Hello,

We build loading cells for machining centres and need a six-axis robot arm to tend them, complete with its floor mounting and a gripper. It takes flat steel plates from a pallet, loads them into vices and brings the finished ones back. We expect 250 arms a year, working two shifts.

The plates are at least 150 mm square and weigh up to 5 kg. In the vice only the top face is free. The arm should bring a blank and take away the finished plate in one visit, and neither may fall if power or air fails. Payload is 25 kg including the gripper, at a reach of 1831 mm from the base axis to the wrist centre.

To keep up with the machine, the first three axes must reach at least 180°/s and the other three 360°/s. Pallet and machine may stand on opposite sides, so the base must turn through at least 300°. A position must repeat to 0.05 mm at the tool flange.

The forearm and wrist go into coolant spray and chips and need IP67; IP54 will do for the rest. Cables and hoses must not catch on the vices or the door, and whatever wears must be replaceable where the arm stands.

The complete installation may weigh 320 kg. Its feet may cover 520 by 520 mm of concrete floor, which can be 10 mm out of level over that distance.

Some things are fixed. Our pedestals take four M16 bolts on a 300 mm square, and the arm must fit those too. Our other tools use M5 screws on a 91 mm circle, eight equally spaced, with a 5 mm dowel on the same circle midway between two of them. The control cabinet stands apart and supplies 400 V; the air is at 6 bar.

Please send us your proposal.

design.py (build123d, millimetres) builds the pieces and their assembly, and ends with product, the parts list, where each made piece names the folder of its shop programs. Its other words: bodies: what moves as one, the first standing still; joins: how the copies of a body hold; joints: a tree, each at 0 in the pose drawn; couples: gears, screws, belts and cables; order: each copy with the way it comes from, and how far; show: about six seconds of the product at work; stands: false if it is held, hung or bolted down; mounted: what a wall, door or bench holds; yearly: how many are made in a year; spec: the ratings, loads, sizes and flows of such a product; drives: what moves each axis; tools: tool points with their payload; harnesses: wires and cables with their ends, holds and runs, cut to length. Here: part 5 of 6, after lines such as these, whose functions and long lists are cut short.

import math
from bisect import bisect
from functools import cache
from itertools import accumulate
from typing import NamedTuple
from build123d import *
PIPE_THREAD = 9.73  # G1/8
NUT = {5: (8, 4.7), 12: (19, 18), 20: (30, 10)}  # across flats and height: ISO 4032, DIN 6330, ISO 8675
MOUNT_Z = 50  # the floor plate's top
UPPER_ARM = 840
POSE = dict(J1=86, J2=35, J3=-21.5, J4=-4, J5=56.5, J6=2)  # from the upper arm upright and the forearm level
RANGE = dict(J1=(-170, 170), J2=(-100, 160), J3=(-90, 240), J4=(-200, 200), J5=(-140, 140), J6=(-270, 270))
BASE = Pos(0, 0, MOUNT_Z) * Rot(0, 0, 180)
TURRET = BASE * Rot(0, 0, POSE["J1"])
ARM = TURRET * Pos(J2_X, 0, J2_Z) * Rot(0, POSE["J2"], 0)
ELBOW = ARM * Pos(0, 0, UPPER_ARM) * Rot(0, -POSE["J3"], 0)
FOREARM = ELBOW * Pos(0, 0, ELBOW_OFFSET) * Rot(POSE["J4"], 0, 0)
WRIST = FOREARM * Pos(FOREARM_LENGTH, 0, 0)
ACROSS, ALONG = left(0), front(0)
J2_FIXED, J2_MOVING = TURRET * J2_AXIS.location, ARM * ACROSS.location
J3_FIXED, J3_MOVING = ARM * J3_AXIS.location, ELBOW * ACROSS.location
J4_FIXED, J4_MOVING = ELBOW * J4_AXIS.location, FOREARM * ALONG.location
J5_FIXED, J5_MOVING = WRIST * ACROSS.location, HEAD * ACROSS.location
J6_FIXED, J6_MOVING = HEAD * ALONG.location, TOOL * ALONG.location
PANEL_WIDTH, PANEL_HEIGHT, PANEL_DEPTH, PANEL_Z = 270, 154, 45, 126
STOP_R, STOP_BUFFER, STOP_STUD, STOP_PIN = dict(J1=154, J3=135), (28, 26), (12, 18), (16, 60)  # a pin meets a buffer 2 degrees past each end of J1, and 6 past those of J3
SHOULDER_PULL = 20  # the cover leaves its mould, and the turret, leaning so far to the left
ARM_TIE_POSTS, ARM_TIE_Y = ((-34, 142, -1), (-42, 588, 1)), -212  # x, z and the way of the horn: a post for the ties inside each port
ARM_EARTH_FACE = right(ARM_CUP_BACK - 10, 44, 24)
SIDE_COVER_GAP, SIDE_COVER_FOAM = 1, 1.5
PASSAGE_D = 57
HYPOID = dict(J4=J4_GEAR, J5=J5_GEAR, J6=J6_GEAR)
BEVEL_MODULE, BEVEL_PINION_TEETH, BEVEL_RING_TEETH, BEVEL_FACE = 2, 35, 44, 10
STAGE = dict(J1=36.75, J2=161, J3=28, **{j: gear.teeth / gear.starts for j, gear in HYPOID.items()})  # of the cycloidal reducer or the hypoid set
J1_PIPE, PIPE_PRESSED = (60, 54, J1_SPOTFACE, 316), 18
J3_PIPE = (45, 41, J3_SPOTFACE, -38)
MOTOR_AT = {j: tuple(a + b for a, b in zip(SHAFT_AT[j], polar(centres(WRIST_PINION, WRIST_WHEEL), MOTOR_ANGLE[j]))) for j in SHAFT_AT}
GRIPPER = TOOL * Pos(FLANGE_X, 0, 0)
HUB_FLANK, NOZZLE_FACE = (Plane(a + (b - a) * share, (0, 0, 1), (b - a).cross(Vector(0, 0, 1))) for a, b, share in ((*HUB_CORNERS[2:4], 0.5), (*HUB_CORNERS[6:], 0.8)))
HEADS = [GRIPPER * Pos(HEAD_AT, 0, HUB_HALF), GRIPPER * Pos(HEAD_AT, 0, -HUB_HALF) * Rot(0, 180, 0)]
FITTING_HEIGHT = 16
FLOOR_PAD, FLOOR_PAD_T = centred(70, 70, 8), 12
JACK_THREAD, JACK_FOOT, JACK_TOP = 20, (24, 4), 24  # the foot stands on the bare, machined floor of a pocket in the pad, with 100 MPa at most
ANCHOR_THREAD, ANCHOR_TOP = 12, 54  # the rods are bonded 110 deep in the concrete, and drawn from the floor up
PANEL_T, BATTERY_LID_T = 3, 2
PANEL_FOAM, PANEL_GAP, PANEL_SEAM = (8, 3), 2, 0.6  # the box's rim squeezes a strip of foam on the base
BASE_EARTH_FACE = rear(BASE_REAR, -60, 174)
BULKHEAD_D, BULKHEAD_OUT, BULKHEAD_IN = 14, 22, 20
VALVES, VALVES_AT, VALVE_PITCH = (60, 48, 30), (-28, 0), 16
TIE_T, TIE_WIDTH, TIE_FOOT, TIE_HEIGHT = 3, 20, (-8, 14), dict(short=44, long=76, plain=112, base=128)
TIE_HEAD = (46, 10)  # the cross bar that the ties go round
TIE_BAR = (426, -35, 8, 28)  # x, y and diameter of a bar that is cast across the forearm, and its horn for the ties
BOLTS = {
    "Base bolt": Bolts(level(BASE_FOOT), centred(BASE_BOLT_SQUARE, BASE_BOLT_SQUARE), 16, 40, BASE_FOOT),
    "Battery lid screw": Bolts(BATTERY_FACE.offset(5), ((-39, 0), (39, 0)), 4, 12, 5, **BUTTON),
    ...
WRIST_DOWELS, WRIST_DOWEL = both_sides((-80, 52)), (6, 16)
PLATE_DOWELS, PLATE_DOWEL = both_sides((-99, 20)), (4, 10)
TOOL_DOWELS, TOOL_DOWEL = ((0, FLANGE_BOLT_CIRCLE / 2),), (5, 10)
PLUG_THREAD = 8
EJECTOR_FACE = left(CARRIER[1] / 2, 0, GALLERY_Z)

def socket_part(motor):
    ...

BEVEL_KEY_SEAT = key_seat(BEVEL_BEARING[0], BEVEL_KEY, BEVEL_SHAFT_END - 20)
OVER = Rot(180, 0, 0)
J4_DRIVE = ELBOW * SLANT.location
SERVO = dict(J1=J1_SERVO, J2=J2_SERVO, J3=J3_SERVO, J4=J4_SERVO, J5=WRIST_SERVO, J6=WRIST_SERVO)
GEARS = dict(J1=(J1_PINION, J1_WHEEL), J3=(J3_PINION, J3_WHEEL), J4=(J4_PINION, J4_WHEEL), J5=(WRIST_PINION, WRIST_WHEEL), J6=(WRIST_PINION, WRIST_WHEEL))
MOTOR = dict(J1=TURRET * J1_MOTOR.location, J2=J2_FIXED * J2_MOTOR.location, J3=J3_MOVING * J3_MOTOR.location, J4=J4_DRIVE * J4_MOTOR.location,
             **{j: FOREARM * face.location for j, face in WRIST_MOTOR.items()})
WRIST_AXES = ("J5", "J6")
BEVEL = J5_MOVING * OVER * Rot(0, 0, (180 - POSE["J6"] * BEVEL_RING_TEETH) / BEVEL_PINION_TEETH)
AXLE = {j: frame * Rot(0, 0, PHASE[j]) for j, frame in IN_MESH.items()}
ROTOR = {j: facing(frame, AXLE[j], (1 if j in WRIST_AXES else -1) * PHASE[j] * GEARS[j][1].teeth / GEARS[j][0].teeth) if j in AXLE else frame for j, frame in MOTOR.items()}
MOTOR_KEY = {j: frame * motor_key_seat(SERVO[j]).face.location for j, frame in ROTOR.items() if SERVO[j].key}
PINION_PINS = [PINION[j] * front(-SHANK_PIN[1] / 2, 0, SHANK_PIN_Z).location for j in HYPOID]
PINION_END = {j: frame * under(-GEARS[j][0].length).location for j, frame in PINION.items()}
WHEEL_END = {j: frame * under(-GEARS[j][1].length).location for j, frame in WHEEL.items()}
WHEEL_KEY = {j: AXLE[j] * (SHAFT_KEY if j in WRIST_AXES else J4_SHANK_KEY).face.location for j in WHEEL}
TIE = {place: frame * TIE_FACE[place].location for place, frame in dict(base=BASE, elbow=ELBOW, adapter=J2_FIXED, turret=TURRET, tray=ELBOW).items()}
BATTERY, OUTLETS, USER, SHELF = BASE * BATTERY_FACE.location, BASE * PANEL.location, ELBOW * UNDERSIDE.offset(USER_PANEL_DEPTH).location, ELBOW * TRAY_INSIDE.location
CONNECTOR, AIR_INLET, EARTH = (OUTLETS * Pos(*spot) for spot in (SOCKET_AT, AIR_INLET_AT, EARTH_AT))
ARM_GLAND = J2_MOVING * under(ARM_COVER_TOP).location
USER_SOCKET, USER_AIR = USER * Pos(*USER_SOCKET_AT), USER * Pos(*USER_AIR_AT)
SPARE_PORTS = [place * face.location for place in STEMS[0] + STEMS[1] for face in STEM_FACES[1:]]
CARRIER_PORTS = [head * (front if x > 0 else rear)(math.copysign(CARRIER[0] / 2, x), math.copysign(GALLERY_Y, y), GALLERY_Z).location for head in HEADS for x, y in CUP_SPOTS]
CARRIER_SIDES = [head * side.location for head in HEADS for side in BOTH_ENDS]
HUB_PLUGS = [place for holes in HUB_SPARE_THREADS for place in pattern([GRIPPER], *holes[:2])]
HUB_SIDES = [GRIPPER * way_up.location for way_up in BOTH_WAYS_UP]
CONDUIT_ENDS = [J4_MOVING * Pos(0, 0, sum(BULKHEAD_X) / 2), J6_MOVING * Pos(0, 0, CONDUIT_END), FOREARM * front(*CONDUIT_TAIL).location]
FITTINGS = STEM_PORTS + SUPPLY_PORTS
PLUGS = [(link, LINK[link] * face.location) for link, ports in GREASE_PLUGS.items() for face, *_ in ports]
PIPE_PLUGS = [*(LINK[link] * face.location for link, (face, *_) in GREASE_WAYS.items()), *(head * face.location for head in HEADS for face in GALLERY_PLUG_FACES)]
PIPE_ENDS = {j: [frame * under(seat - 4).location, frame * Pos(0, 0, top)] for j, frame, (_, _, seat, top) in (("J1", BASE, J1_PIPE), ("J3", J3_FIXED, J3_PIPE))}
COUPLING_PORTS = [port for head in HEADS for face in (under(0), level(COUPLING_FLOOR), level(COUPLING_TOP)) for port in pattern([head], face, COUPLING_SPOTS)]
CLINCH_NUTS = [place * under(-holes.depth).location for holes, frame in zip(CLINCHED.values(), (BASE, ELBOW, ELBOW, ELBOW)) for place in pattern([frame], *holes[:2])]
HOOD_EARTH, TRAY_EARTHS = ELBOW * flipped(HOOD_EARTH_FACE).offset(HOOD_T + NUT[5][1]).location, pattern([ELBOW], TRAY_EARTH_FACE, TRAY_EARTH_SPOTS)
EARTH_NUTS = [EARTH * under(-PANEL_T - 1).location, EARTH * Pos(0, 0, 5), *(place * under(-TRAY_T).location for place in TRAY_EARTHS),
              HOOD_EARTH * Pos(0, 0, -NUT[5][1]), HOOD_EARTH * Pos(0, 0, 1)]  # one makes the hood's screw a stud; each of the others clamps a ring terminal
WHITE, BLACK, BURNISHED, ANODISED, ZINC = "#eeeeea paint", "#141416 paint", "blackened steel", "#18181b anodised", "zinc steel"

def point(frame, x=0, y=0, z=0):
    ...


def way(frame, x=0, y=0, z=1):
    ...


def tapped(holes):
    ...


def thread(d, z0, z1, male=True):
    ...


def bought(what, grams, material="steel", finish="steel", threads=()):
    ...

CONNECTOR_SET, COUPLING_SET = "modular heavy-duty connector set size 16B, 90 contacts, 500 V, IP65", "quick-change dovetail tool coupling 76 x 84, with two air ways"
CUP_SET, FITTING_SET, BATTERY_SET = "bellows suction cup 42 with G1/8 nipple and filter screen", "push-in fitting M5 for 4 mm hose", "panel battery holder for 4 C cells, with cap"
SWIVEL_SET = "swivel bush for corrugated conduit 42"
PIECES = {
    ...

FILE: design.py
    **{name: dict(bought="ISO2338 {}x{}".format(*size)) for name, size in (("Wrist dowel", WRIST_DOWEL), ("Plate dowel", PLATE_DOWEL), ("Tool dowel", TOOL_DOWEL))},
    **{name: bought("hardened diamond locating pin {} x {}, shank ground to s6".format(*size), grams) for name, size, grams in (("Wrist diamond pin", WRIST_DOWEL, 3), ("Plate diamond pin", PLATE_DOWEL, 1))},
    "Stop pin": bought("hardened dowel pin ISO 8734 {} m6 x {}".format(*STOP_PIN), 94), "J3 carrier washer": dict(bought="ISO7089 M10"), "Clinch nut": dict(bought="CLINCH M4"), "Earth nut": dict(bought="ISO4032 M5"),
    "Board post": dict(bought="STANDOFF M3x10"), "Tie bracket nut": dict(bought="ISO4032 M5"), "Hub plug": dict(bought="ISO4026 M6x6", finish=ZINC),
    "Panel post": bought("hexagon spacer M5 x 43, male and female", 29, finish=ZINC, threads=thread(5, 0, -8) + thread(5, PANEL_DEPTH - PANEL_T, PANEL_DEPTH - PANEL_T - 11, False)),
    "Levelling screw": bought("hollow levelling screw M20 x 1.5 with thrust foot, class 10.9", 95, finish=ZINC, threads=thread(JACK_THREAD, JACK_TOP - 8, FLOOR_PAD_T - MOUNT_Z)),
    "Anchor rod": bought("anchor rod M12, class 8.8, bonded in the concrete", 90, finish=ZINC, threads=thread(ANCHOR_THREAD, ANCHOR_TOP, 0)),
    **{name: bought(what, grams, finish=ZINC, threads=thread(m, 0, NUT[m][1], False))
       for name, what, grams, m in (("Lock nut", "thin nut ISO 8675 M20 x 1.5", 37, JACK_THREAD), ("Anchor nut", "high nut DIN 6330 M12", 28, ANCHOR_THREAD))},
    "Eye bolt": bought("eye bolt DIN 580 M8", 50, finish=ZINC, threads=thread(8, 0, -13)),
    "Screw plug": bought("screw plug M8 with sealing coat", 5, finish=ZINC, threads=thread(PLUG_THREAD, 0, -8)),
    "Pipe plug": bought("pipe plug G1/8 with sealing coat", 4, finish=ZINC, threads=thread(PIPE_THREAD, 0, -8)), "Port plug": bought("blanking plug M5 with seal", 2, "brass", "chrome", thread(5, 0, -4)),
    "Arm buffer": bought("stop buffer 42 x 30 with steel sleeve", 70, "steel", "#2a2a2c rubber"),
    "Stop buffer": bought("stop buffer 28 x 26 with M12 stud", 90, "steel", "black rubber", thread(STOP_STUD[0], 0, -STOP_STUD[1])),  # both are rubber on a steel core
    "Battery case": bought(BATTERY_SET, 62, "ABS", "black plastic"), "Battery cap": bought(BATTERY_SET, 8, "ABS", "black plastic"), "Cell": bought("alkaline cell LR14 1.5 V", 66),
    "Robot socket": bought(CONNECTOR_SET, 330, "aluminium", "#9a9da0 paint"), "Robot plug": bought(CONNECTOR_SET, 380, "aluminium", "#202022 paint"), "Plug gland": bought(CONNECTOR_SET, 60, "brass", "chrome"),
    "Arm gland": bought("split cable gland for a square hole of 32", 26, "PA6", "black plastic"),
    **{j + " pipe liner": bought(f"rounded end bush for pipe, bore {bore}", 5, "PA6", "black plastic") for j, bore in dict(J1=J1_PIPE[1], J3=J3_PIPE[1], J4=PASSAGE_D).items()},
    "Conduit bush": bought(SWIVEL_SET, 9, "acetal (POM)", "black plastic"), "Conduit swivel": bought(SWIVEL_SET, 12, "PA6", "black plastic"),
    "Conduit guide": bought("snap-in slide ring for corrugated conduit 42", 14, "TPU", "black rubber"), "Conduit collar": bought("split stop collar for corrugated conduit 42", 9, "PA6", "black plastic"),
    **{name: bought(f"self-adhesive closed-cell sealing strip, {t} thick", 3, "foam", "black rubber") for name, t in (("Panel foam", PANEL_FOAM[1]), ("Side cover foam", SIDE_COVER_FOAM))},
    "Corner seal": bought("bead of sealant", 1.5, "silicone", "black rubber"),
    "Edge guard": bought("self-adhesive edge guard for 3 mm sheet", 9, "rubber EPDM", "black rubber"),
    "Earth stud": bought("earth stud M5 with serrated flange", 6, "brass", "brass", thread(5, 0, -12) + thread(5, 4, 16)),
    "Air bulkhead": bought("push-in bulkhead union M14 x 1 for 6 mm hose", 35, "brass", "chrome", thread(BULKHEAD_D, 0, -BULKHEAD_IN)),
    "User socket": bought("M12 12-pin panel feed-through socket", 30, "brass", "chrome", thread(BULKHEAD_D, 0, -BULKHEAD_IN)),
    "Bulkhead nut": bought("thin nut M14 x 1", 4, "brass", "chrome", thread(BULKHEAD_D, 0, -4, False)),
    # Each head has a 5/3 valve: one coil feeds its ejector, the other blows the part off through its release valve, and at rest the air is shut off and both hoses are vented.
    # Without power or air, the ejector's flap and the release valve keep the vacuum
    "Valve block": bought("manifold with two 5/3 exhaust-centre and one normally closed 3/2 solenoid valves 24 V 1 W, IP65", 240, "aluminium", "aluminium"),
    "Release valve": bought("push-in check valve M5 for 4 mm hose, opens at 1.5 bar", 5, "brass", "chrome", thread(5, 0, -4)),
    "Status lamp": bought("self-adhesive LED light bar 24 V 1.5 W", 40, "PC", "white plastic"),
    "Vacuum switch": bought("vacuum switch M5, PNP 24 V, with 3-pin plug", 8, "brass", "chrome", thread(5, 0, -4)), "Blow nozzle": bought("blow-off nozzle M8, 5 mm tube", 13, finish=BURNISHED, threads=thread(8, 0, -8)),
    "Coupling body": bought(COUPLING_SET, 430, "aluminium", ANODISED, tapped(BOLTS["Coupling clamp"].tapped)),
    "Coupling jaw": bought(COUPLING_SET, 190, "bronze", "bronze"), "Coupling plate": bought(COUPLING_SET, 120, "aluminium", ANODISED, tapped(BOLTS["Carrier screw"].tapped)),
    "Ejector": bought("vacuum ejector cartridge M12, nozzle 1.0, with seals and non-return flap", 15, "aluminium", "#c2184a paint", thread(12, 0, -9)),
    "Cup nipple": bought(CUP_SET, 5, "aluminium", "aluminium", thread(PIPE_THREAD, 0, -6)), "Suction cup": bought(CUP_SET, 8, "rubber NBR", "#f4581e rubber"),
    "Carrier fitting": bought("plastic " + FITTING_SET, 1.5, "PBT-GF30", "white plastic", thread(5, 0, -4)),
    "Push-in fitting": bought(FITTING_SET, 4, "brass", "chrome", thread(5, 0, -4)), "Fitting collar": bought(FITTING_SET, 0.3, "acetal (POM)", "#f4581e plastic")}
COUNT = {
    **{name: len(bolts.spots) for name, bolts in BOLTS.items()}, "Push-in fitting": len(FITTINGS), "Fitting collar": len(FITTINGS),
    "Port O-ring": len(COUPLING_PORTS), "Port plug": len(SPARE_PORTS), "Hub plug": len(HUB_PLUGS), "J3 carrier washer": len(BOLTS["J3 carrier screw"].spots),
    **dict.fromkeys(("Coupling screw", "Carrier screw", "Carrier fitting", "Carrier blanking screw", "Stem screw", "Cup nipple", "Suction cup"), 8),
    **dict.fromkeys(("Floor pad", "Anchor rod", "Anchor nut", "Levelling screw", "Lock nut", "Cell", "Panel post", "Corner seal", "Hub lid screw", "Short stem", "Long stem"), 4),
    **dict.fromkeys(("Plug gland", "Short tie bracket", "J2 cable cover", "J1 pipe liner", "J3 pipe liner", "Wrist motor stator", "Wrist motor brake", "Wrist motor encoder", "Wrist motor O-ring",
                     "Needle bearing", "Thrust shim", "Bevel bearing", "Bevel bearing inner ring", "Vacuum switch", "Release valve", "Hub lid",
                     "Coupling body", "Coupling plate", "Coupling jaw", "Coupling clamp", "Cup carrier", "Ejector", "Cup plate"), 2)}


def pin_pair(k):
    return [f"Plate dowel-{k}", f"Plate diamond pin-{k}"]


def copies(*names):
    """All copies of the pieces named; a copy or a group stands for itself."""
    return [copy for name in names for copy in ([f"{name}-{k + 1}" for k in range(COUNT.get(name, 1))] if name in PIECES else [name])]


def numbered(name, first, last):
    return [f"{name}-{k}" for k in range(first, last + 1)]


def plugs_of(*links):
    return {f"Screw plug-{k}": place for k, (link, place) in enumerate(PLUGS, 1) if link in links}


# ---------------------------------------------------------------- what moves

def housing_of(motor):
    return [f"{motor} motor {part}" for part in ("stator", "brake", "encoder")]


def shaft_end(size, k=1):
    return [f"{size} {part}-{k}" for part in ("key", "end washer", "end screw")]


BODIES = {
    "base": copies("Base"),
    "turret": copies("Turret", "J1 reducer case", "J1 O-ring", "J1 case screw", "J1 gear bearing", "Pipe seal-1", "Eye bolt", *plugs_of("turret"), "Pipe plug-2", *housing_of("J1"), "J1 motor screw", "J1 motor O-ring",
                     "J2 reducer carrier", "Carrier O-ring-2", "J2 carrier screw", "J2 seal", "J2 motor adapter", "J2 adapter screw", *housing_of("J2"), "J2 motor screw",
                     "Shoulder cover", "Shoulder cover screw", "Shoulder strap screw", "Turret blanking screw", "Short tie bracket", *numbered("Tie bracket screw", 3, 4), "Stop pin-1"),
    "upper arm": copies("Upper arm", "J2 reducer case", "J2 O-ring", "J2 case screw", "Arm buffer", "Buffer screw", "J2 cable cover", "J2 cable cover screw", "Arm gland", "Arm earth screw", "Stop buffer-2",
                        "J3 cable cover", "J3 cable cover screw", "J3 cable pipe", "J3 pipe liner", "J3 reducer carrier", "Carrier O-ring-3", "J3 carrier screw", "J3 carrier washer", *plugs_of("arm")),
    "elbow": copies("Elbow", "J3 reducer case", "J3 O-ring", "J3 case screw", "J3 gear bearing", "J3 seal", *housing_of("J3"), "J3 motor screw", "J3 motor cover", "J3 cover screw",
                    "User panel", "User panel screw", "User socket", "Air bulkhead-2", *numbered("Bulkhead nut", 2, 3), *plugs_of("elbow", "housing"), "Long tie bracket-1", "Plain tie bracket", "Tie bracket nut",
                    "Tie bracket screw-2", "Tray tie screw", "J4 bearing", "J4 ring", "J4 seal", "J4 ring screw", "J4 lid gasket", "J4 lid", "Pipe seal-2", "J4 lid screw",
                    "Stop pin-2", "J4 gear housing", *numbered("Pinion bearing", 1, 2), "J4 motor plate", *pin_pair(2), "J4 housing screw", *housing_of("J4"), "J4 motor screw", "J4 motor cover", "J4 cover screw",
                    "Box foot", "Box tray", "Box foot screw", "Valve block", "Valve screw", *numbered("Board post", 5, 8), "Tool board", "Tool board screw", "Tray earth screw", "Hood earth screw", *numbered("Earth nut", 3, 6),
                    "Box hood", "Status lamp", "Left hood screw", "Right hood screw", *numbered("Clinch nut", 5, 10), "Edge guard", "J3 motor O-ring", "J4 motor O-ring"),
    "forearm": copies("Forearm", "J4 bearing inner ring", "J4 spindle", "J4 gear hub", "J4 guide tube", "J4 pipe liner", "J4 hypoid wheel", "J4 gear screw", "J4 hub screw", "Conduit guide", "Conduit collar",
                      "Forearm cover", "Side cover foam", "Side cover screw", "Side cover front screw", "Wrist motor plate", "Motor plate gasket", *pin_pair(1), "Motor plate screw",
                      *housing_of("Wrist"), "Wrist motor O-ring", "J5 motor screw", "J6 motor screw", *plugs_of("forearm", "wrist"), "Wrist body", "Wrist flange gasket", "Wrist screw", "Wrist dowel", "Wrist diamond pin",
                      *numbered("Pinion bearing", 3, 6), "Needle bearing", "Thrust shim", "Bearing plate", "Bearing plate screw",
                      "J5 bearing", "J5 retainer", "J5 retainer screw", "Wrist seal-1", "Wrist lid gasket", "Wrist lid", "Wrist lid screw", "Lid bearing", *pin_pair(3)),
    "wrist": copies("Wrist head", "Head screw", "J5 bearing inner ring", "J5 spindle", "J5 hypoid wheel", "J5 wheel screw", "Bevel bearing",
                    "J6 bearing", "J6 retainer", "J6 retainer screw", "Wrist seal-2", "J6 rear seal", *plugs_of("head")),
    "tool": copies("Tool flange", "J6 bearing inner ring", "Bevel ring gear", "Bevel ring screw", "Tool adapter", "Tool dowel", "Adapter screw", "Gripper hub", "Hub screw", "Hub plug",
                   "Hub lid", "Hub lid screw", "Conduit bush", "Port O-ring", "Vacuum switch", "Release valve", "Blow nozzle", "Coupling body", "Coupling plate", "Coupling jaw", "Coupling clamp",
                   "Coupling screw", "Cup carrier", "Ejector", *numbered("Pipe plug", 3, 6), "Carrier fitting", "Carrier blanking screw",
                   "Cup plate", "Carrier screw", "Short stem", "Long stem", "Stem screw", "Port plug", "Cup nipple", "Suction cup", "Push-in fitting", "Fitting collar"),
    "swivel": copies("Conduit swivel"),
    "J1 wheel": copies("J1 centre gear", "J1 reducer input", "J1 gear screw", "J1 gear bearing inner ring"),
    "J3 wheel": copies("J3 centre gear", "J3 reducer input", "J3 gear screw", "J3 gear bearing inner ring"),
    "J4 wheel": copies("J4 hypoid pinion", "J4 spur wheel", *numbered("Pinion bearing inner ring", 1, 2), "Shaft nut-3", *shaft_end("J4")),
    "J1 rotor": copies("J1 motor rotor", "J1 pinion", *shaft_end("Large")),
    "J2 rotor": copies("J2 motor rotor", "J2 reducer input", "Large key-2", "J2 input screw"),
    "J3 rotor": copies("J3 motor rotor", "J3 pinion", *shaft_end("Medium")),
    "J4 rotor": copies("J4 motor rotor", "J4 pinion", "Pinion pin-1"),
    **{f"{j} wheel": copies(f"{j} hypoid pinion", f"Wrist spur wheel-{k}", f"Shaft nut-{k}", *numbered("Pinion bearing inner ring", 2 * k + 1, 2 * k + 2), *shaft_end("Small", k))
       for k, j in enumerate(WRIST_AXES, 1)},
    **{f"{j} rotor": [f"Wrist motor rotor-{k}", f"Wrist pinion-{k}", f"Pinion pin-{k + 1}"] for k, j in enumerate(WRIST_AXES, 1)},
    "J6 bevel": copies("Bevel pinion", "Bevel bearing inner ring", "Lid bearing inner ring", "J6 gear hub", "J6 hypoid wheel", "J6 wheel screw", "Bevel spacer", "Bevel key", *shaft_end("Medium", 2)[1:])}
AXES = dict(J1=("base", "turret", BASE), J2=("turret", "upper arm", J2_FIXED), J3=("upper arm", "elbow", J3_FIXED * OVER),
            J4=("elbow", "forearm", J4_FIXED), J5=("forearm", "wrist", J5_FIXED * OVER), J6=("wrist", "tool", J6_FIXED))
CARRIES_MOTOR = dict(J1="turret", J2="turret", J3="elbow", J4="elbow", J5="forearm", J6="forearm")
MOTOR_COPY = dict(J1="J1 motor {}-1", J2="J2 motor {}-1", J3="J3 motor {}-1", J4="J4 motor {}-1", J5="Wrist motor {}-1", J6="Wrist motor {}-2")
MESH = dict(J1=("J1 pinion", "J1 centre gear"), J3=("J3 pinion", "J3 centre gear"), J4=("J4 pinion", "J4 spur wheel"),
            J5=("Wrist pinion-1", "Wrist spur wheel-1"), J6=("Wrist pinion-2", "Wrist spur wheel-2"))
# Rated and peak torque: the lesser of what the gearing bears and what the motor gives through it. The motors give three times their torque for speeding up.
#   J1 12 x 138 x 0.85 = 1410, J2 12 x 160 x 0.85 = 1630, J3 6 x 112 x 0.85 = 570; the reducers are taken at a mean 10 rpm, and J2's at 5; over a tending cycle J1 averages 9, J2 4 and J3 2
#   The hypoids' leads are 8.5, 8.5 and 23.6 degrees. In grease at its worst, a friction of 0.08, they pass 0.67, 0.68 and 0.88, and turn back freely; spur pair and bearings pass 0.95, the bevel pair 0.97
#   J4 2 x 63.7 x 0.64 = 81, J5 1.3 x 66.4 x 0.65 = 56, J6 1.3 x 39.9 x 0.81 = 42; warm, at a friction of 0.05, J4 gives 93 and J5 64
# At full speed the motors run at 4820, 4930, 4950, 4460, 4640 and 4790 rpm. Their windings, of 1 N m an ampere at most, then give back 300 V of the amplifiers' 400
TORQUE = dict(J1=(1100, 2450), J2=(1630, 3060), J3=(550, 1225), J4=(80, 200), J5=(55, 150), J6=(36, 95))


def hinge(name, carried_by, moves, frame, **more):
    return dict(name=name, type="hinge", on=carried_by, moves=moves, at=point(frame), axis=way(frame), **more)


# The ranges are the bare robot's, kept by the controller. With the floor and this wide gripper, the cell's program stops J2, J3 and J5 short of their ends.
JOINTS = [*(hinge(j, *AXES[j], range=[end - POSE[j] for end in RANGE[j]]) for j in AXES), hinge("J6 bevel", "wrist", "J6 bevel", BEVEL),
          hinge("conduit swivel", "tool", "swivel", CONDUIT_ENDS[1], slack=True),
          *(hinge(j + " wheel", CARRIES_MOTOR[j], j + " wheel", frame) for j, frame in AXLE.items()),
          *(hinge(j + " rotor", CARRIES_MOTOR[j], j + " rotor", frame * OVER if j in WRIST_AXES else frame) for j, frame in ROTOR.items())]
COUPLES = [
    dict(follows="J1 wheel", drive="J1", ratio=-STAGE["J1"], between=copies("J1 reducer input", "J1 reducer carrier"), unit=True),
    dict(follows="J2 rotor", drive="J2", ratio=1 - STAGE["J2"], between=copies("J2 reducer input", "J2 reducer case"), unit=True),
    dict(follows="J3 wheel", drive="J3", ratio=STAGE["J3"], between=copies("J3 reducer input", "J3 reducer carrier"), unit=True),
    dict(follows="J6 bevel", drive="J6", ratio=-BEVEL_RING_TEETH / BEVEL_PINION_TEETH, between=copies("Bevel pinion", "Bevel ring gear")),
    *(dict(follows=j + " wheel", drive=drive, ratio=sense * STAGE[j], between=copies(j + " hypoid pinion", j + " hypoid wheel"), unit=True)
      for j, drive, sense in (("J4", "J4", -1), ("J5", "J5", -1), ("J6", "J6 bevel", 1))),
    *(dict(follows=j + " rotor", drive=j + " wheel", ratio=-wheel.teeth / pinion.teeth, between=copies(*MESH[j])) for j, (pinion, wheel) in GEARS.items())]
# Seals, liners, dowels and clinch parts bring their own oversize, and the pinion shafts are j5 in their bearings: all are drawn at their nominal size
PRESSED = {
    "Base": ["J1 cable pipe"], "Upper arm": ["J3 cable pipe"], "J4 gear hub": ["J4 guide tube"], "Turret": ["Pipe seal-1", "J2 seal", "Stop pin-1"], "Elbow": ["J3 seal", "Stop pin-2"],
    "J1 cable pipe": ["J1 pipe liner"], "J3 cable pipe": ["J3 pipe liner"], "J4 guide tube": ["J4 pipe liner"],
    "J1 centre gear": ["J1 gear bearing inner ring"], "J3 centre gear": ["J3 gear bearing inner ring"], "J4 ring": ["J4 seal"], "J4 lid": ["Pipe seal-2"],
    "J5 retainer": ["Wrist seal-1"], "J6 retainer": ["Wrist seal-2"], "Wrist head": ["J6 rear seal"], "Wrist motor plate": pin_pair(1),
    "J4 gear housing": [*numbered("Pinion bearing", 1, 2), *pin_pair(2)], "J6 gear hub": ["Lid bearing inner ring"],
    **{MOTOR_COPY[j].format("rotor"): [f"Pinion pin-{k}"] for k, j in enumerate(HYPOID, 1)},
    "J5 spindle": ["Bevel bearing"], "Bevel pinion": ["Bevel bearing inner ring"], "Wrist body": ["Wrist dowel", "Wrist diamond pin", "Needle bearing", *pin_pair(3)], "Tool flange": ["Tool dowel", "Conduit bush"],
    "Connector box": numbered("Board post", 1, 4) + numbered("Clinch nut", 1, 4), "Box tray": numbered("Board post", 5, 8) + numbered("Clinch nut", 5, 10),
    **{j + " hypoid pinion": numbered("Pinion bearing inner ring", 2 * k + 1, 2 * k + 2) for k, j in enumerate(HYPOID)}}
GLUED = {"Box hood": ["Status lamp"], "Box tray": ["Edge guard"], "Base": ["Panel foam"], "Connector box": ["Corner seal"], "Forearm": ["Side cover foam"],
         **{MOTOR_COPY[j].format("rotor"): [MESH[j][0]] for j in HYPOID}}
JOINS = [[copy, *copies(host), how] for how, hosts in (("press", PRESSED), ("glue", GLUED)) for host, names in hosts.items() for copy in copies(*names)]


# ---------------------------------------------------------------- order of assembly

# Screws of the joints are class 12.9, and all go in with thread locker; the earth screws go dry onto bare metal. Retainers, spindles and the J4 gear housing are bedded in liquid gasket,
# each taper pair is set by its nut to a drag of 0.1 N m, the hypoid and bevel wheels with shims, and the gear rooms are filled with grease; locker, gasket, those shims and grease are not drawn
# Nor are the mortar in which the floor pads are bedded level, the varnish on the tool board, and the potting to IP67 of the wires in the forearm's plugs

def put(frame, travel, *names):
    """The pieces come down the frame's z, or by several straight moves, given from their place outward."""
    if isinstance(travel, tuple):
        return {"put": copies(*names), "path": [[round(c * Vector(move).length, 4) for c in way(frame, *move)] for move in travel]}
    return {"put": copies(*names), "from": way(frame), "travel": travel}


def screw_in(name, frame, which=None):
    return put(frame * BOLTS[name].face.location, BOLTS[name].length + 20, *(which or [name]))


def unit(name, frame, travel, first, *steps, **how):
    """A group that is built aside on its first pieces, and then put in."""
    return [{"group": name, "steps": [{"put": copies(*first)}, *steps]}, {**put(frame, travel, "@" + name), **how}]


def one_by_one(name, places, first, last, travel=30):
    return [put(places[k - 1], travel, f"{name}-{k}") for k in range(first, last + 1)]


def rings(name, k=1):
    return f"{name}-{k}", f"{name} inner ring-{k}"


def keyed_on(gear, end, size, k):
    return [put(end, 50, name) for name in (gear, *shaft_end(size, k)[1:])]


def motor_unit(j, *steps):
    return unit(j + " motor", MOTOR[j], 140, [MOTOR_COPY[j].format(part) for part in ("stator", "rotor", "brake", "encoder")], *steps)


def geared_motor(j, size):
    return motor_unit(j, put(MOTOR_KEY[j], 20, f"{size} key-1"), *keyed_on(MESH[j][0], PINION_END[j], size, 1))


def pinned_motor(j, k):
    return motor_unit(j, put(PINION_END[j], 30, MESH[j][0]), put(PINION_PINS[k - 1], 60, f"Pinion pin-{k}"))


def hollow_reducer(j, frame, seal, o_ring):
    """The gear's bearing is pressed on by its inner ring, and its outer ring slides into the casting."""
    return [put(frame * OVER, 90, seal),
            *unit(j + " reducer", frame * OVER, 90, [f"{j} reducer {part}" for part in ("case", "carrier", "input")], put(frame, 60, j + " O-ring"), put(frame * OVER, 20, o_ring),
                  put(frame, 30, j + " centre gear"), screw_in(j + " gear screw", frame), put(frame, 20, *rings(j + " gear bearing"))), screw_in(j + " case screw", frame)]


def tie_bracket_on(place, copy):
    return [put(TIE[place], 30, copy), put(TIE[place], 30, f"Tie bracket screw-{list(TIE).index(place) + 1}")]


def plugs_in(link):
    return [put(place, 40, copy) for copy, place in plugs_of(link).items()]


def fitting_in(k):
    return put(FITTINGS[k - 1], 60, f"Push-in fitting-{k}", f"Fitting collar-{k}")


def pinion_shaft(k, j):
    """With its bearings locked on it, it is screwed into mesh from behind."""
    frame, gear = AXLE[j] * OVER, HYPOID[j]
    return unit(j + " shaft", frame, ((0, 0, 24), (0, 0, 180)), [j + " hypoid pinion"], *(put(frame, 100, *rings("Pinion bearing", 2 * k + n)) for n in (1, 2)), put(frame, 80, f"Shaft nut-{k}"),
                put(WHEEL_KEY[j], 20, f"Small key-{k}"), lead=-math.pi * gear.module * gear.starts, at=point(frame))


def cup_head(k, head, stems):
    """The head is built whole, hooked under the coupling's lip and clamped by the jaw."""
    four = (4 * k - 3, 4 * k)
    return [*unit(f"coupling {k}", head, 30, [f"Coupling body-{k}"], *one_by_one("Port O-ring", COUPLING_PORTS, 6 * k - 5, 6 * k - 2)), screw_in("Coupling screw", head, numbered("Coupling screw", *four)),
            *unit(f"cup head {k}", head, ((0, 7, 0), (0, 0, 30)), [f"Coupling plate-{k}"], *one_by_one("Port O-ring", COUPLING_PORTS, 6 * k - 1, 6 * k), put(head, 30, f"Cup carrier-{k}"),
                  *unit(f"cup plate {k}", head, 30, [f"Cup plate-{k}"], put(head, 30, stems), screw_in("Stem screw", head, numbered("Stem screw", *four))),
                  screw_in("Carrier screw", head, numbered("Carrier screw", *four)), put(head * EJECTOR_FACE.location, 60, f"Ejector-{k}"),
                  *one_by_one("Pipe plug", PIPE_PLUGS, 2 * k + 1, 2 * k + 2), *one_by_one("Carrier fitting", CARRIER_PORTS, *four), *one_by_one("Port plug", SPARE_PORTS, 8 * k - 7, 8 * k),
                  *(screw_in("Carrier blanking screw", CARRIER_SIDES[n - 1], numbered("Carrier blanking screw", 2 * n - 1, 2 * n)) for n in (2 * k - 1, 2 * k)),
                  *(step for n in range(four[0], four[1] + 1) for step in (fitting_in(n), put(head, 30, f"Cup nipple-{n}", f"Suction cup-{n}")))),
            put(head * FROM_LEFT, 30, f"Coupling jaw-{k}"), screw_in("Coupling clamp", head, [f"Coupling clamp-{k}"])]


FROM_LEFT, FROM_RIGHT = ACROSS.location, ACROSS.location * OVER
ORDER = [
    {"put": copies("Anchor rod")}, put(BASE, 120, "Floor pad"),
    *unit("floor plate", BASE, 120, ["Floor plate"], put(BASE * OVER, 80, "Levelling screw"), put(BASE, 40, "Lock nut")), put(BASE, 40, "Anchor nut"),
    *unit("pedestal", BASE, 80, ["Base"], put(BASE * OVER, 330, "J1 cable pipe"), put(BASE, 60, "Stop buffer-1"), screw_in("Base blanking screw", BASE),
          *unit("turret", BASE, 140, ["Turret"], put(BASE * OVER, 40, "Stop pin-1"), *hollow_reducer("J1", TURRET, "Pipe seal-1", "Carrier O-ring-1"), *plugs_in("turret"), put(BASE, 30, "Eye bolt"),
                screw_in("Turret blanking screw", TURRET)),
          screw_in("J1 carrier screw", BASE), *tie_bracket_on("base", "Base tie bracket-1"), *one_by_one("Pipe plug", PIPE_PLUGS, 1, 2), *one_by_one("J1 pipe liner", PIPE_ENDS["J1"], 1, 2)),
    screw_in("Base bolt", BASE), put(BATTERY, 80, "Battery case"), screw_in("Battery case screw", BASE),
    put(BATTERY, 70, "Cell"), put(BATTERY, 30, "Battery cap"), put(BATTERY, 30, "Battery lid"), screw_in("Battery lid screw", BASE),
    put(MOTOR["J1"], 20, "J1 motor O-ring"), *geared_motor("J1", "Large"), screw_in("J1 motor screw", TURRET),
    *unit("upper arm", J2_FIXED * OVER, 80, ["Upper arm"], put(J3_FIXED * OVER, 220, "J3 cable pipe"),
          *unit("J2 reducer", J2_FIXED, 60, ["J2 reducer case", "J2 reducer carrier"], put(J2_FIXED * OVER, 50, "J2 O-ring"), put(J2_FIXED, 20, "Carrier O-ring-2")), screw_in("J2 case screw", J2_FIXED),
          put(J2_FIXED, 30, "Arm buffer", "Stop buffer-2"), screw_in("Buffer screw", ARM), *plugs_in("arm")),
    screw_in("J2 carrier screw", J2_FIXED), put(J2_FIXED, 40, "J2 seal"), put(J2_FIXED, 130, "J2 motor adapter"), screw_in("J2 adapter screw", J2_FIXED),
    *tie_bracket_on("adapter", "Short tie bracket-1"), *tie_bracket_on("turret", "Short tie bracket-2"),
    *motor_unit("J2", put(MOTOR_KEY["J2"], 20, "Large key-2"), put(J2_FIXED * OVER, 50, "J2 reducer input"), put(J2_FIXED * OVER, 110, "J2 input screw")), screw_in("J2 motor screw", J2_FIXED),
    *unit("elbow", J3_FIXED, 130, ["Elbow"], put(J3_FIXED * OVER, 40, "Stop pin-2"), *hollow_reducer("J3", J3_MOVING, "J3 seal", "Carrier O-ring-3"), *plugs_in("elbow"),
          put(J4_FIXED, 40, *rings("J4 bearing")), *unit("J4 ring", J4_FIXED, 30, ["J4 ring"], put(J4_FIXED, 30, "J4 seal")), screw_in("J4 ring screw", J4_FIXED)),

    put(J3_FIXED * OVER, 100, "J3 carrier washer"), screw_in("J3 carrier screw", J3_FIXED), *one_by_one("J3 pipe liner", PIPE_ENDS["J3"], 1, 2),
    put(MOTOR["J3"], 20, "J3 motor O-ring"), *geared_motor("J3", "Medium"), screw_in("J3 motor screw", J3_MOVING), *tie_bracket_on("elbow", "Plain tie bracket"),
    put(J4_FIXED, 60, "J4 spindle"),
    *unit("forearm", J4_FIXED, 30, ["Forearm"], *plugs_in("forearm"), put(J4_FIXED, 80, "Conduit guide"), put(FOREARM * FROM_RIGHT, 150, "Conduit collar"),
          *unit("wrist motors", FOREARM, ((-33, 0, 0), (0, -120, 0)), ["Wrist motor plate"], put(J4_FIXED, 20, *pin_pair(1)), put(J4_FIXED, 20, "Motor plate gasket"), put(MOTOR["J5"], 20, "Wrist motor O-ring"),
                *pinned_motor("J5", 2), screw_in("J5 motor screw", FOREARM), *pinned_motor("J6", 3), screw_in("J6 motor screw", FOREARM)), screw_in("Motor plate screw", FOREARM)),
    *unit("J4 gear", J4_FIXED * OVER, 120, ["J4 gear hub"], put(J4_FIXED * OVER, 30, "J4 hypoid wheel"), screw_in("J4 gear screw", J4_FIXED), put(J4_FIXED * OVER, 40, "J4 guide tube")),
    screw_in("J4 hub screw", J4_FIXED),
    # The cups are pressed into the housing and the first cone onto the bare pinion; the second cone goes on with the pinion's head on the anvil, so no force passes the rollers
    *unit("J4 gear housing", J4_DRIVE, 80, ["J4 gear housing"], put(J4_DRIVE * OVER, 20, "Pinion bearing-1"), put(J4_DRIVE, 40, "Pinion bearing-2"),
          *unit("J4 shaft", J4_DRIVE * OVER, 60, ["J4 hypoid pinion"], put(J4_DRIVE, 60, "Pinion bearing inner ring-1")), put(J4_DRIVE, 40, "Pinion bearing inner ring-2"),
          put(J4_DRIVE, 40, "Shaft nut-3"), put(AXLE["J4"], ((4, 0, 0), (0, 0, 30)), "J4 key"), *keyed_on("J4 spur wheel", J4_DRIVE, "J4", 1),
          put(J4_DRIVE, 20, *pin_pair(2)), *plugs_in("housing")),
    put(J4_DRIVE, 30, "J4 motor plate"), screw_in("J4 housing screw", J4_DRIVE), put(J4_DRIVE, 20, "J4 motor O-ring"), *pinned_motor("J4", 1), screw_in("J4 motor screw", J4_DRIVE),
    put(J4_FIXED * OVER, 30, "J4 lid gasket"), *unit("J4 lid", J4_FIXED * OVER, 30, ["J4 lid"], put(J4_FIXED * OVER, 20, "Pipe seal-2")), screw_in("J4 lid screw", J4_FIXED),
    put(J4_FIXED * OVER, 30, "J4 pipe liner"),
    *unit("wrist", J4_FIXED, 140, ["Wrist body"], put(J4_FIXED * OVER, 20, "Wrist dowel", "Wrist diamond pin"), put(J4_FIXED * OVER, 160, "Needle bearing", "Thrust shim"), put(J5_FIXED, 30, *rings("J5 bearing")),
          *unit("J5 retainer", J5_FIXED, 30, ["J5 retainer"], put(J5_FIXED, 20, "Wrist seal-1")), screw_in("J5 retainer screw", J5_FIXED),
          *unit("J5 spindle", J5_FIXED, 80, ["J5 spindle"], put(J5_FIXED, 30, *rings("Bevel bearing", 1)), put(BEVEL, 30, "Bevel spacer"), put(BEVEL, 20, *rings("Bevel bearing", 2)),
                put(J5_FIXED, 90, "Bevel pinion"), put(BEVEL * BEVEL_KEY_SEAT.face.location, 20, "Bevel key")),
          put(BEVEL, 70, "J5 hypoid wheel"), screw_in("J5 wheel screw", J5_FIXED), *keyed_on("J6 gear hub", BEVEL, "Medium", 2),
          *pinion_shaft(1, "J5"), *pinion_shaft(2, "J6"), put(J4_FIXED * OVER, 80, "Bearing plate", "Wrist flange gasket"), screw_in("Bearing plate screw", WRIST),
          *(step for k, j in enumerate(WRIST_AXES, 1) for step in keyed_on(f"Wrist spur wheel-{k}", WHEEL_END[j], "Small", k)), *plugs_in("wrist"),
          put(BEVEL, 40, "J6 hypoid wheel"), screw_in("J6 wheel screw", J5_FIXED), put(BEVEL, 20, *rings("Lid bearing")), put(BEVEL, 20, *pin_pair(3)),
          put(BEVEL, 30, "Wrist lid gasket"), put(BEVEL, 30, "Wrist lid"), screw_in("Wrist lid screw", J5_FIXED),
          *unit("wrist head", J5_FIXED, 50, ["Wrist head"], put(J6_FIXED, 60, "J6 rear seal"),
                *unit("J6 output", J6_FIXED, 60, ["Tool flange"], put(J6_FIXED, 20, "Tool dowel"), put(J6_FIXED, 80, "Conduit bush", "Conduit swivel"),
                      *unit("J6 retainer", J6_FIXED * OVER, 70, ["J6 retainer"], put(J6_FIXED, 20, "Wrist seal-2")),
                      put(J6_FIXED * OVER, 60, *rings("J6 bearing")), put(J6_FIXED * OVER, 50, "Bevel ring gear"), screw_in("Bevel ring screw", J6_FIXED)),
                screw_in("J6 retainer screw", J6_FIXED), *plugs_in("head")), screw_in("Head screw", J5_FIXED)),
    screw_in("Wrist screw", WRIST, numbered("Wrist screw", 3, 4)), put(WRIST, ((40, 0, 0), (0, 140, 0)), *numbered("Wrist screw", 1, 2), *numbered("Wrist screw", 5, 6)),
    *unit("gripper hub", J6_FIXED, 40, ["Gripper hub"], put(J6_FIXED * OVER, 60, "Vacuum switch"), put(J6_FIXED * OVER, 60, "Release valve"), *(fitting_in(n) for n in (9, 10, 11)),
          put(J6_FIXED * OVER, 40, "Tool adapter"), screw_in("Hub screw", J6_FIXED), put(GRIPPER * NOZZLE_FACE.location, 30, "Blow nozzle"), *one_by_one("Hub plug", HUB_PLUGS, 1, len(HUB_PLUGS))),
    screw_in("Adapter screw", J6_FIXED),
    *cup_head(1, HEADS[0], "Short stem"), *cup_head(2, HEADS[1], "Long stem"),
    put(ELBOW, 30, "Box foot"),
    *unit("box tray", ELBOW, 200, ["Box tray"], *one_by_one("Clinch nut", CLINCH_NUTS, 5, 10, 10), put(SHELF, 130, "Edge guard"),
          put(SHELF * OVER, 20, *numbered("Board post", 5, 8)), put(SHELF, 30, "Tool board"), screw_in("Tool board screw", ELBOW),
          put(SHELF, 30, "Valve block"), screw_in("Valve screw", ELBOW), put(ELBOW, 30, "Long tie bracket-1"), screw_in("Tray tie screw", ELBOW), put(ELBOW * OVER, 20, "Tie bracket nut"),
          screw_in("Tray earth screw", ELBOW), *one_by_one("Earth nut", EARTH_NUTS, 3, 4)),
    screw_in("Box foot screw", ELBOW),
    screw_in("Base earth screw", BASE), screw_in("Arm earth screw", ARM), put(OUTLETS, 30, "Panel foam", "Panel post"),
    *unit("connector box", OUTLETS, 60, ["Connector box"], *one_by_one("Clinch nut", CLINCH_NUTS, 1, 4, 10), put(OUTLETS, 20, *numbered("Board post", 1, 4)), put(OUTLETS * OVER, 50, "Corner seal"),
          put(OUTLETS * OVER, 50, "Battery board"), screw_in("Battery board screw", BASE), put(OUTLETS, 30, "Robot socket", "Air bulkhead-1", "Earth stud"),
          screw_in("Socket screw", BASE), put(OUTLETS * OVER, 50, "Bulkhead nut-1", "Earth nut-1"), put(OUTLETS, 30, "Earth nut-2")), screw_in("Panel screw", BASE),
    *unit("user panel", USER, 40, ["User panel"], put(USER, 30, "User socket", "Air bulkhead-2"), put(USER * OVER, 30, *numbered("Bulkhead nut", 2, 3))), screw_in("User panel screw", ELBOW),
    put(J2_MOVING * FROM_RIGHT, 40, "J2 cable cover-1"), screw_in("J2 cable cover screw", J2_MOVING, numbered("J2 cable cover screw", 1, 2)), put(J2_MOVING * FROM_LEFT, 30, "Arm gland"),
    put(J2_MOVING * FROM_LEFT, 40, "J2 cable cover-2"), screw_in("J2 cable cover screw", J2_MOVING, numbered("J2 cable cover screw", 3, 4)),
    put(J3_FIXED * OVER, 30, "J3 cable cover"), screw_in("J3 cable cover screw", J3_FIXED),
    put(TURRET * Rot(-SHOULDER_PULL, 0, 0), 260, "Shoulder cover"), screw_in("Shoulder cover screw", TURRET), screw_in("Shoulder strap screw", TURRET),
    put(J3_FIXED, 210, "J3 motor cover"), screw_in("J3 cover screw", ELBOW), put(J4_DRIVE, 170, "J4 motor cover"), screw_in("J4 cover screw", J4_DRIVE),
    put(FOREARM * FROM_RIGHT, 50, "Side cover foam"), put(FOREARM * FROM_RIGHT, 50, "Forearm cover"), screw_in("Side cover screw", FOREARM), screw_in("Side cover front screw", FOREARM),
    *(step for k, side in enumerate(HUB_SIDES, 1) for step in (put(side, ((0, 0, 1), (0, -110, 0)), f"Hub lid-{k}"), screw_in("Hub lid screw", side, numbered("Hub lid screw", 2 * k - 1, 2 * k)))),
    *unit("box hood", ELBOW, 170, ["Box hood"], put(ELBOW * FROM_RIGHT, 20, "Status lamp"), screw_in("Hood earth screw", ELBOW), *one_by_one("Earth nut", EARTH_NUTS, 5, 6)),
    screw_in("Left hood screw", ELBOW), screw_in("Right hood screw", ELBOW),
    put(OUTLETS, 40, "Robot plug", "Plug gland")]

# ---------------------------------------------------------------- wiring

# Rails. All come from the controller's cabinet through the robot plug; the stop circuit there cuts the amplifiers and lets the brakes fall.
#   400 V three-phase, an amplifier for each motor: J1 and J2 12 A, J3 7 A, J4 2 A, J5 and J6 1.4 A at rated torque; wires U, V, W and PE of harness Arm
#   Protective earth: wires of their own to the connector box, the base, the upper arm and the valve box's tray, and a strap on to its hood; the other links have it through the flanges of their motors
#   90 V, 0.3 A for each brake, from the brake outputs: the pairs BK+ and BK- of harness Arm
#   5 V, 0.1 A and data for each encoder, from the axis card: a plain and a screened twisted pair each, in harness Arm; each screen runs from the encoder's case to a contact of its own, earthed in the cabinet
#   6 V from four cells, 0.1 A fuse: harness Cells, Battery board, then a twisted pair to each encoder
#   24 V, 0.5 A fuse: user lines of harness Arm and harness Box cable to the Tool board; RO1 and RO2 switch the ejectors, RO3 the nozzle, RO4 the lamp, RO5 and RO6 blow off;
#   the vacuum switches go to inputs RI1 and RI2
#   Air at 6 bar: inlet, user panel, valve block, then a hose to each ejector, to each release valve and to the nozzle
# The robot socket has power and earth in the modules of contacts 1 to 40, then a blank one, and the low voltages on 51 to 90
# Harness Arm is a loose lay of fine-stranded PTFE wires and twisted pairs in greased sleeves, which slide on each other as it twists. It is laid without twist at the middle of each range,
# and tied as far from each hollow joint as the links allow

def end(copy, by, frame, at=(0, 0, 0), out=(0, 0, 1), **more):
    return dict(on=copies(copy)[0], by=by, at=point(frame, *at), out=way(frame, *out), **more)


def hose_end(copy, port):
    return end(copy, "fitting", port, (0, 0, FITTING_HEIGHT))


def hold(frame, at, along, **more):
    return dict(at=point(frame, *at), along=way(frame, *along), **more)


def tied(place, bracket, off, side):
    """A tie on one arm of a bracket's cross bar."""
    at = (TIE_FOOT[1] + off, side * (TIE_WIDTH + TIE_HEAD[0]) / 4, TIE_HEIGHT[bracket.split()[0].lower()] - TIE_HEAD[1] / 2)
    return hold(TIE[place], at, (0, 1, 0), tie=bracket)


def bundled(*run):
    return {"via": list(run), "cover": "sleeve"}


def led(frame, *places):
    return [point(frame, *place) for place in places]


def cable(kind, d, start, finish, nets=(), amps=0.1):
    cores = [[net, str(pin), str(pin), colour, amps] for pin, (net, colour) in enumerate(zip(nets, CORE_COLOURS), 1)]
    return {"kind": kind, "d": d, "from": start, "to": finish, **({"cores": cores} if cores else {})}


def twisted_pair(size, start, finish, nets, amps):
    """start and finish: an end and the first of its pins; a third net is the screen's drain wire."""
    cores = [[net, str(start[1] + k), str(finish[1] + k), colour, amps * (k < 2)] for k, (net, colour) in enumerate(zip(nets, (*CORE_COLOURS[:2], "grey")))]
    return {"kind": size + " PTFE 600 V twisted pair robot cable", "d": PAIR_D[size], "from": start[0], "to": finish[0], "cores": cores}


def lead(name, start, finish, run, *kind, **more):
    """A harness of one cable or hose."""
    return dict(name=name, ends=dict(a=start, b=finish), runs=[["a", *run, "b"]], cables=[cable(*kind[:2], "a", "b", *kind[2:])], **more)


def floor_lead(name, start, run, y, *kind):
    return lead(name, start, dict(by="open", at=point(BASE, -470, y, 14 - MOUNT_Z), out=way(BASE, -0.4, -0.4, 1)), run, *kind)


def cup_hose(k, start, finish):
    """A round loop from the carrier to a stem; those in front are longer."""
    length, reach = (180, 88) if Vector(way(start)).dot(Vector(way(J6_FIXED))) > 0 else (140, 68)
    a, b, out = start.position, finish.position, Vector(way(start))
    loop = [point(Pos(a + (b - a) * across + out * reach * far)) for across, far in ((-0.03, 0.55), (0.08, 0.86), (0.5, 1), (0.92, 0.86), (1.03, 0.55))]
    return lead(f"Cup hose {k}", hose_end(f"Carrier fitting-{k}", start), hose_end(f"Fitting collar-{k}", finish), [length, *loop], *THIN_HOSE)


CORE_COLOURS = ("white", "brown", "green", "yellow", "grey", "pink", "blue", "red", "black", "violet")  # DIN 47100
USER_NETS = ("+24V", "0V", "RO1", "RO2", "RO3", "RO4", "RO5", "RO6", "RI1", "RI2")
MOTOR_WIRE = dict(J1=(2.5, 0.34, 12), J2=(2.5, 0.34, 12), J3=(1, 0.34, 7), J4=(0.5, 0.34, 2), J5=(0.5, 0.34, 1.4), J6=(0.5, 0.34, 1.4))  # mm2 for motor and brake; amps at rated torque
HOSE, THIN_HOSE, USER_CABLE = ("black PU hose 6x4", 6), ("black PU hose 4x2.5", 4), ("10x0.14 black robot cable", 6)
FINE_WIRE, SOFT_HOSE = "PTFE flex 600 V", ("black torsion-rated PU robot hose 6x4", 6)
PAIR_D = {"2x0.14": 2, "2x0.34": 2.5, "2x0.14 screened": 3.2}  # each core has 0.25 of PTFE, for 600 V like the phases beside it (IEC 60204-1, 13.1.3)
# The contacts of U, V, W and PE in each power plug's 5 + PE insert; the brake is on 4 and 5
POWER_PINS = {"M23 6": (1, 2, 6, "PE"), "M17 6": (1, 2, 3, "PE"), "M12 power 6": (1, 2, 3, "PE")}
SWITCH_PINS = ((1, "brown"), (3, "blue"), (4, "black"))  # supply, 0 V and output of an M8 sensor plug, IEC 60947-5-2
HORN = FOREARM * Pos(TIE_BAR[0] + TIE_BAR[3] - 10, TIE_BAR[1])
ARM_HARNESS = dict(
    name="Arm", after="Box foot screw-1",
    ends={"socket": end("Connector box", "heavy-duty 90", CONNECTOR, (0, 0, -8), (0, 0, -1), drawn="Robot socket-1", amps=16),
          "earth": end("Earth stud", "ring M5", EARTH, (0, 0, -PANEL_T), (1, 0, 0), row=way(EARTH, 0, 0, -1)),
          **{f"{link} earth": end(copy, "ring M5", face, out=out, row=way(face))
             for link, copy, face, out in (("base", "Base", BASE * BASE_EARTH_FACE.location, (0, 1, 0)), ("arm", "Upper arm", ARM * ARM_EARTH_FACE.location, (-1, 1, 0)),
                                           ("box", "Box tray", TRAY_EARTHS[0], (0.4, 1, 0)))},
          "air in": end("Air bulkhead-1", "fitting", AIR_INLET, (0, 0, -BULKHEAD_IN), (0, 0, -1)), "backup": dict(board="Battery board-1", ref="J2"),
          "air out": end("Air bulkhead-2", "fitting", USER_AIR, (0, 0, -BULKHEAD_IN), (0, 0, -1)),
          "user": end("User socket", "M12 12", USER_SOCKET, (0, 0, -BULKHEAD_IN), (0, 0, -1), drawn="User socket-1"),
          **{f"{j} {use}": end(MOTOR_COPY[j].format(socket_part(motor)), plug, MOTOR[j], mouth, out, keyed="marked with the axis, and cut to reach it only")
             for j, motor in SERVO.items() for use, (plug, mouth, out, _) in zip(("power", "encoder"), motor.sockets)}},
    holds={"base": tied("base", "Base tie bracket-1", 11, 1), "shoulder": tied("adapter", "Short tie bracket-1", 11, 1), "turret": tied("turret", "Short tie bracket-2", 9, 1),
           "gland": hold(ARM_GLAND, (0, 0, 8), (0, 0, -1), by="Arm gland-1"), "elbow": hold(ELBOW, (4, 60, 30), (0, 1, 0.1), tie="Plain tie bracket-1"),
           "slot": hold(ELBOW, (70, 72, 104), (0.2, -0.3, 1)), "tray": tied("tray", "Long tie bracket-1", 5, 1),
           **{name: hold(ARM, (x + 14, ARM_TIE_Y, z + horn * (TIE_BAR[3] - 8)), (0, 0, 1), tie="Upper arm-1") for name, (x, z, horn) in zip(("lower post", "upper post"), ARM_TIE_POSTS)},
           "forearm": hold(HORN, (0, 9, 0), (1, 0, 0), tie="Forearm-1")},
    runs=[bundled("socket", 242, *led(BASE, (-185, 58, 132), (-128, 78, 76)), "base"), ["earth", 300, *led(BASE, (-215, -45, 165), (-180, -5, 125), (-125, 62, 72)), "base"],
          ["base earth", 275, *led(BASE, (-200, -55, 150), (-175, -10, 118), (-125, 62, 70)), "base"],
          ["air in", 270, *led(BASE, (-196, -30, 158), (-168, 0, 118), (-122, 62, 72)), "base"], bundled("backup", 260, *led(BASE, (-180, -50, 85), (-130, 50, 72)), "base"),
          bundled("base", 575, *led(BASE, (-14, 66, 48), (2, 22, 66), (0, 0, 120), (0, 0, 170), (0, 0, 316), (-31, -10, 398)), "shoulder"),
          bundled("shoulder", 275, *led(TURRET, (-50, -24, 490), (-95, -50, 470), (-70, -85, 400)), "J1 power"),
          bundled("shoulder", 195, *led(TURRET, (-48, -24, 485), (-66, -56, 465)), "J1 encoder"),
          bundled("shoulder", 160, *led(TURRET, (-36, 15, 490), (-20, 48, 508)), "J2 power"), bundled("shoulder", 135, *led(TURRET, (-22, 0, 490)), "J2 encoder"),
          bundled("shoulder", 360, *led(TURRET, (-42, -18, 490), (-85, -42, 505), (-135, -52, 465), (-148, -55, 385)), "turret"),
          bundled("turret", 590, *led(TURRET, (-82, -134, 290), (-50, -185, 232), (10, -262, 228), (50, -330, 275), (68, -360, 365)), "gland"),
          bundled("gland", 175, *led(ARM, (-4, -236, 14), (-16, -214, 66)), "lower post"), ["arm earth", 130, *led(ARM, (0, -204, 72)), "lower post"],
          bundled("lower post", 496, *led(ARM, (-44, -200, 370)), "upper post"),
          bundled("upper post", 542, *led(ARM, (-16, -212, 720), (-8, -226, 790), (0, -218, 832), (0, -170, UPPER_ARM), (0, -40, UPPER_ARM)), "elbow"),
          bundled("elbow", 120, *led(ELBOW, (0, 92, 46), (0, 76, 66)), "J3 power"), bundled("elbow", 205, *led(ELBOW, (8, 102, 48), (20, 88, 85), (5, 35, 80)), "J3 encoder"),
          bundled("elbow", 165, *led(ELBOW, (12, 108, 46), (46, 110, 78)), "slot"),
          bundled("slot", 130, *led(ELBOW, (78, 84, 130), (98, 132, 136)), "J4 power"), bundled("slot", 120, *led(ELBOW, (80, 82, 128), (102, 122, 126)), "J4 encoder"),
          bundled("slot", 270, *led(ELBOW, (100, 45, 130), (138, 15, 98), (160, -10, 60), (190, -34, 50)), "user"),
          ["slot", 235, *led(ELBOW, (100, 52, 128), (138, 32, 98), (160, 22, 58), (195, 12, 38)), "air out"],
          bundled("slot", 180, *led(ELBOW, (60, 50, 155), (48, 15, 200)), "tray"), ["slot", 125, *led(ELBOW, (56, 46, 152)), "box earth"],
          bundled("tray", 378, *led(FOREARM, (160, -6, 6), (330, -14, 4), (395, -25, 0)), "forearm"),
          *(bundled("forearm", 245, *led(FOREARM, (478, -30, 0.9 * z), (445, -20, 1.6 * z), (405, -22, 1.6 * z), (368, -40, 1.4 * z)), f"{j} {use}") for j, (_, z) in MOTOR_AT.items() for use in ("power", "encoder"))],
    wires=[*(["PE", f"socket.{pin}", to + ".1", f"{mm2} mm2 {FINE_WIRE} green-yellow"]
             for pin, (to, mm2) in enumerate((("earth", 2.5), ("base earth", 2.5), ("arm earth", 1.5), ("box earth", 1)), 37)),
           *([f"{j} {net}", f"socket.{6 * k + n}", f"{j} power.{pin}", f"{mm2} mm2 {FINE_WIRE} {colour}", amps * (net != "PE")] for k, (j, (mm2, _, amps)) in enumerate(MOTOR_WIRE.items())
             for n, (pin, net, colour) in enumerate(zip(POWER_PINS[SERVO[j].sockets[0][0]], ("U", "V", "W", "PE"), ("black", "brown", "grey", "green-yellow")), 1))],
    cables=[*(pair for k, (j, (_, brake, _)) in enumerate(MOTOR_WIRE.items()) for pair in (
                twisted_pair(f"2x{brake}", ("socket", 6 * k + 5), (j + " power", 4), (j + " BK+", j + " BK-"), 0.3),
                twisted_pair("2x0.14", ("socket", 5 * k + 51), (j + " encoder", 1), (j + " 5V", j + " GND"), 0.1),
                twisted_pair("2x0.14 screened", ("socket", 5 * k + 53), (j + " encoder", 3), (j + " D+", j + " D-", j + " SCREEN"), 0.1),
                twisted_pair("2x0.14", ("backup", 2 * k + 1), (j + " encoder", 6), ("B6V", "B0V"), 0.001))),
            *(twisted_pair("2x0.14", ("socket", k + 81), ("user", k + 1), USER_NETS[k:k + 2], 0.3) for k in range(0, len(USER_NETS), 2)),
            cable(*SOFT_HOSE, "air in", "air out")])
VALVE_TOP = SHELF * Pos(*VALVES_AT, VALVES[2])
AIR_LINES = {"hold 1": (-8, -1, "Fitting collar-9"), "hold 2": (-8, 0, "Fitting collar-10"), "blow": (-8, 1, "Fitting collar-11"),
             "release 1": (-18, -1, "Release valve-1"), "release 2": (-18, 0, "Release valve-2")}  # port and valve, and where the hose ends
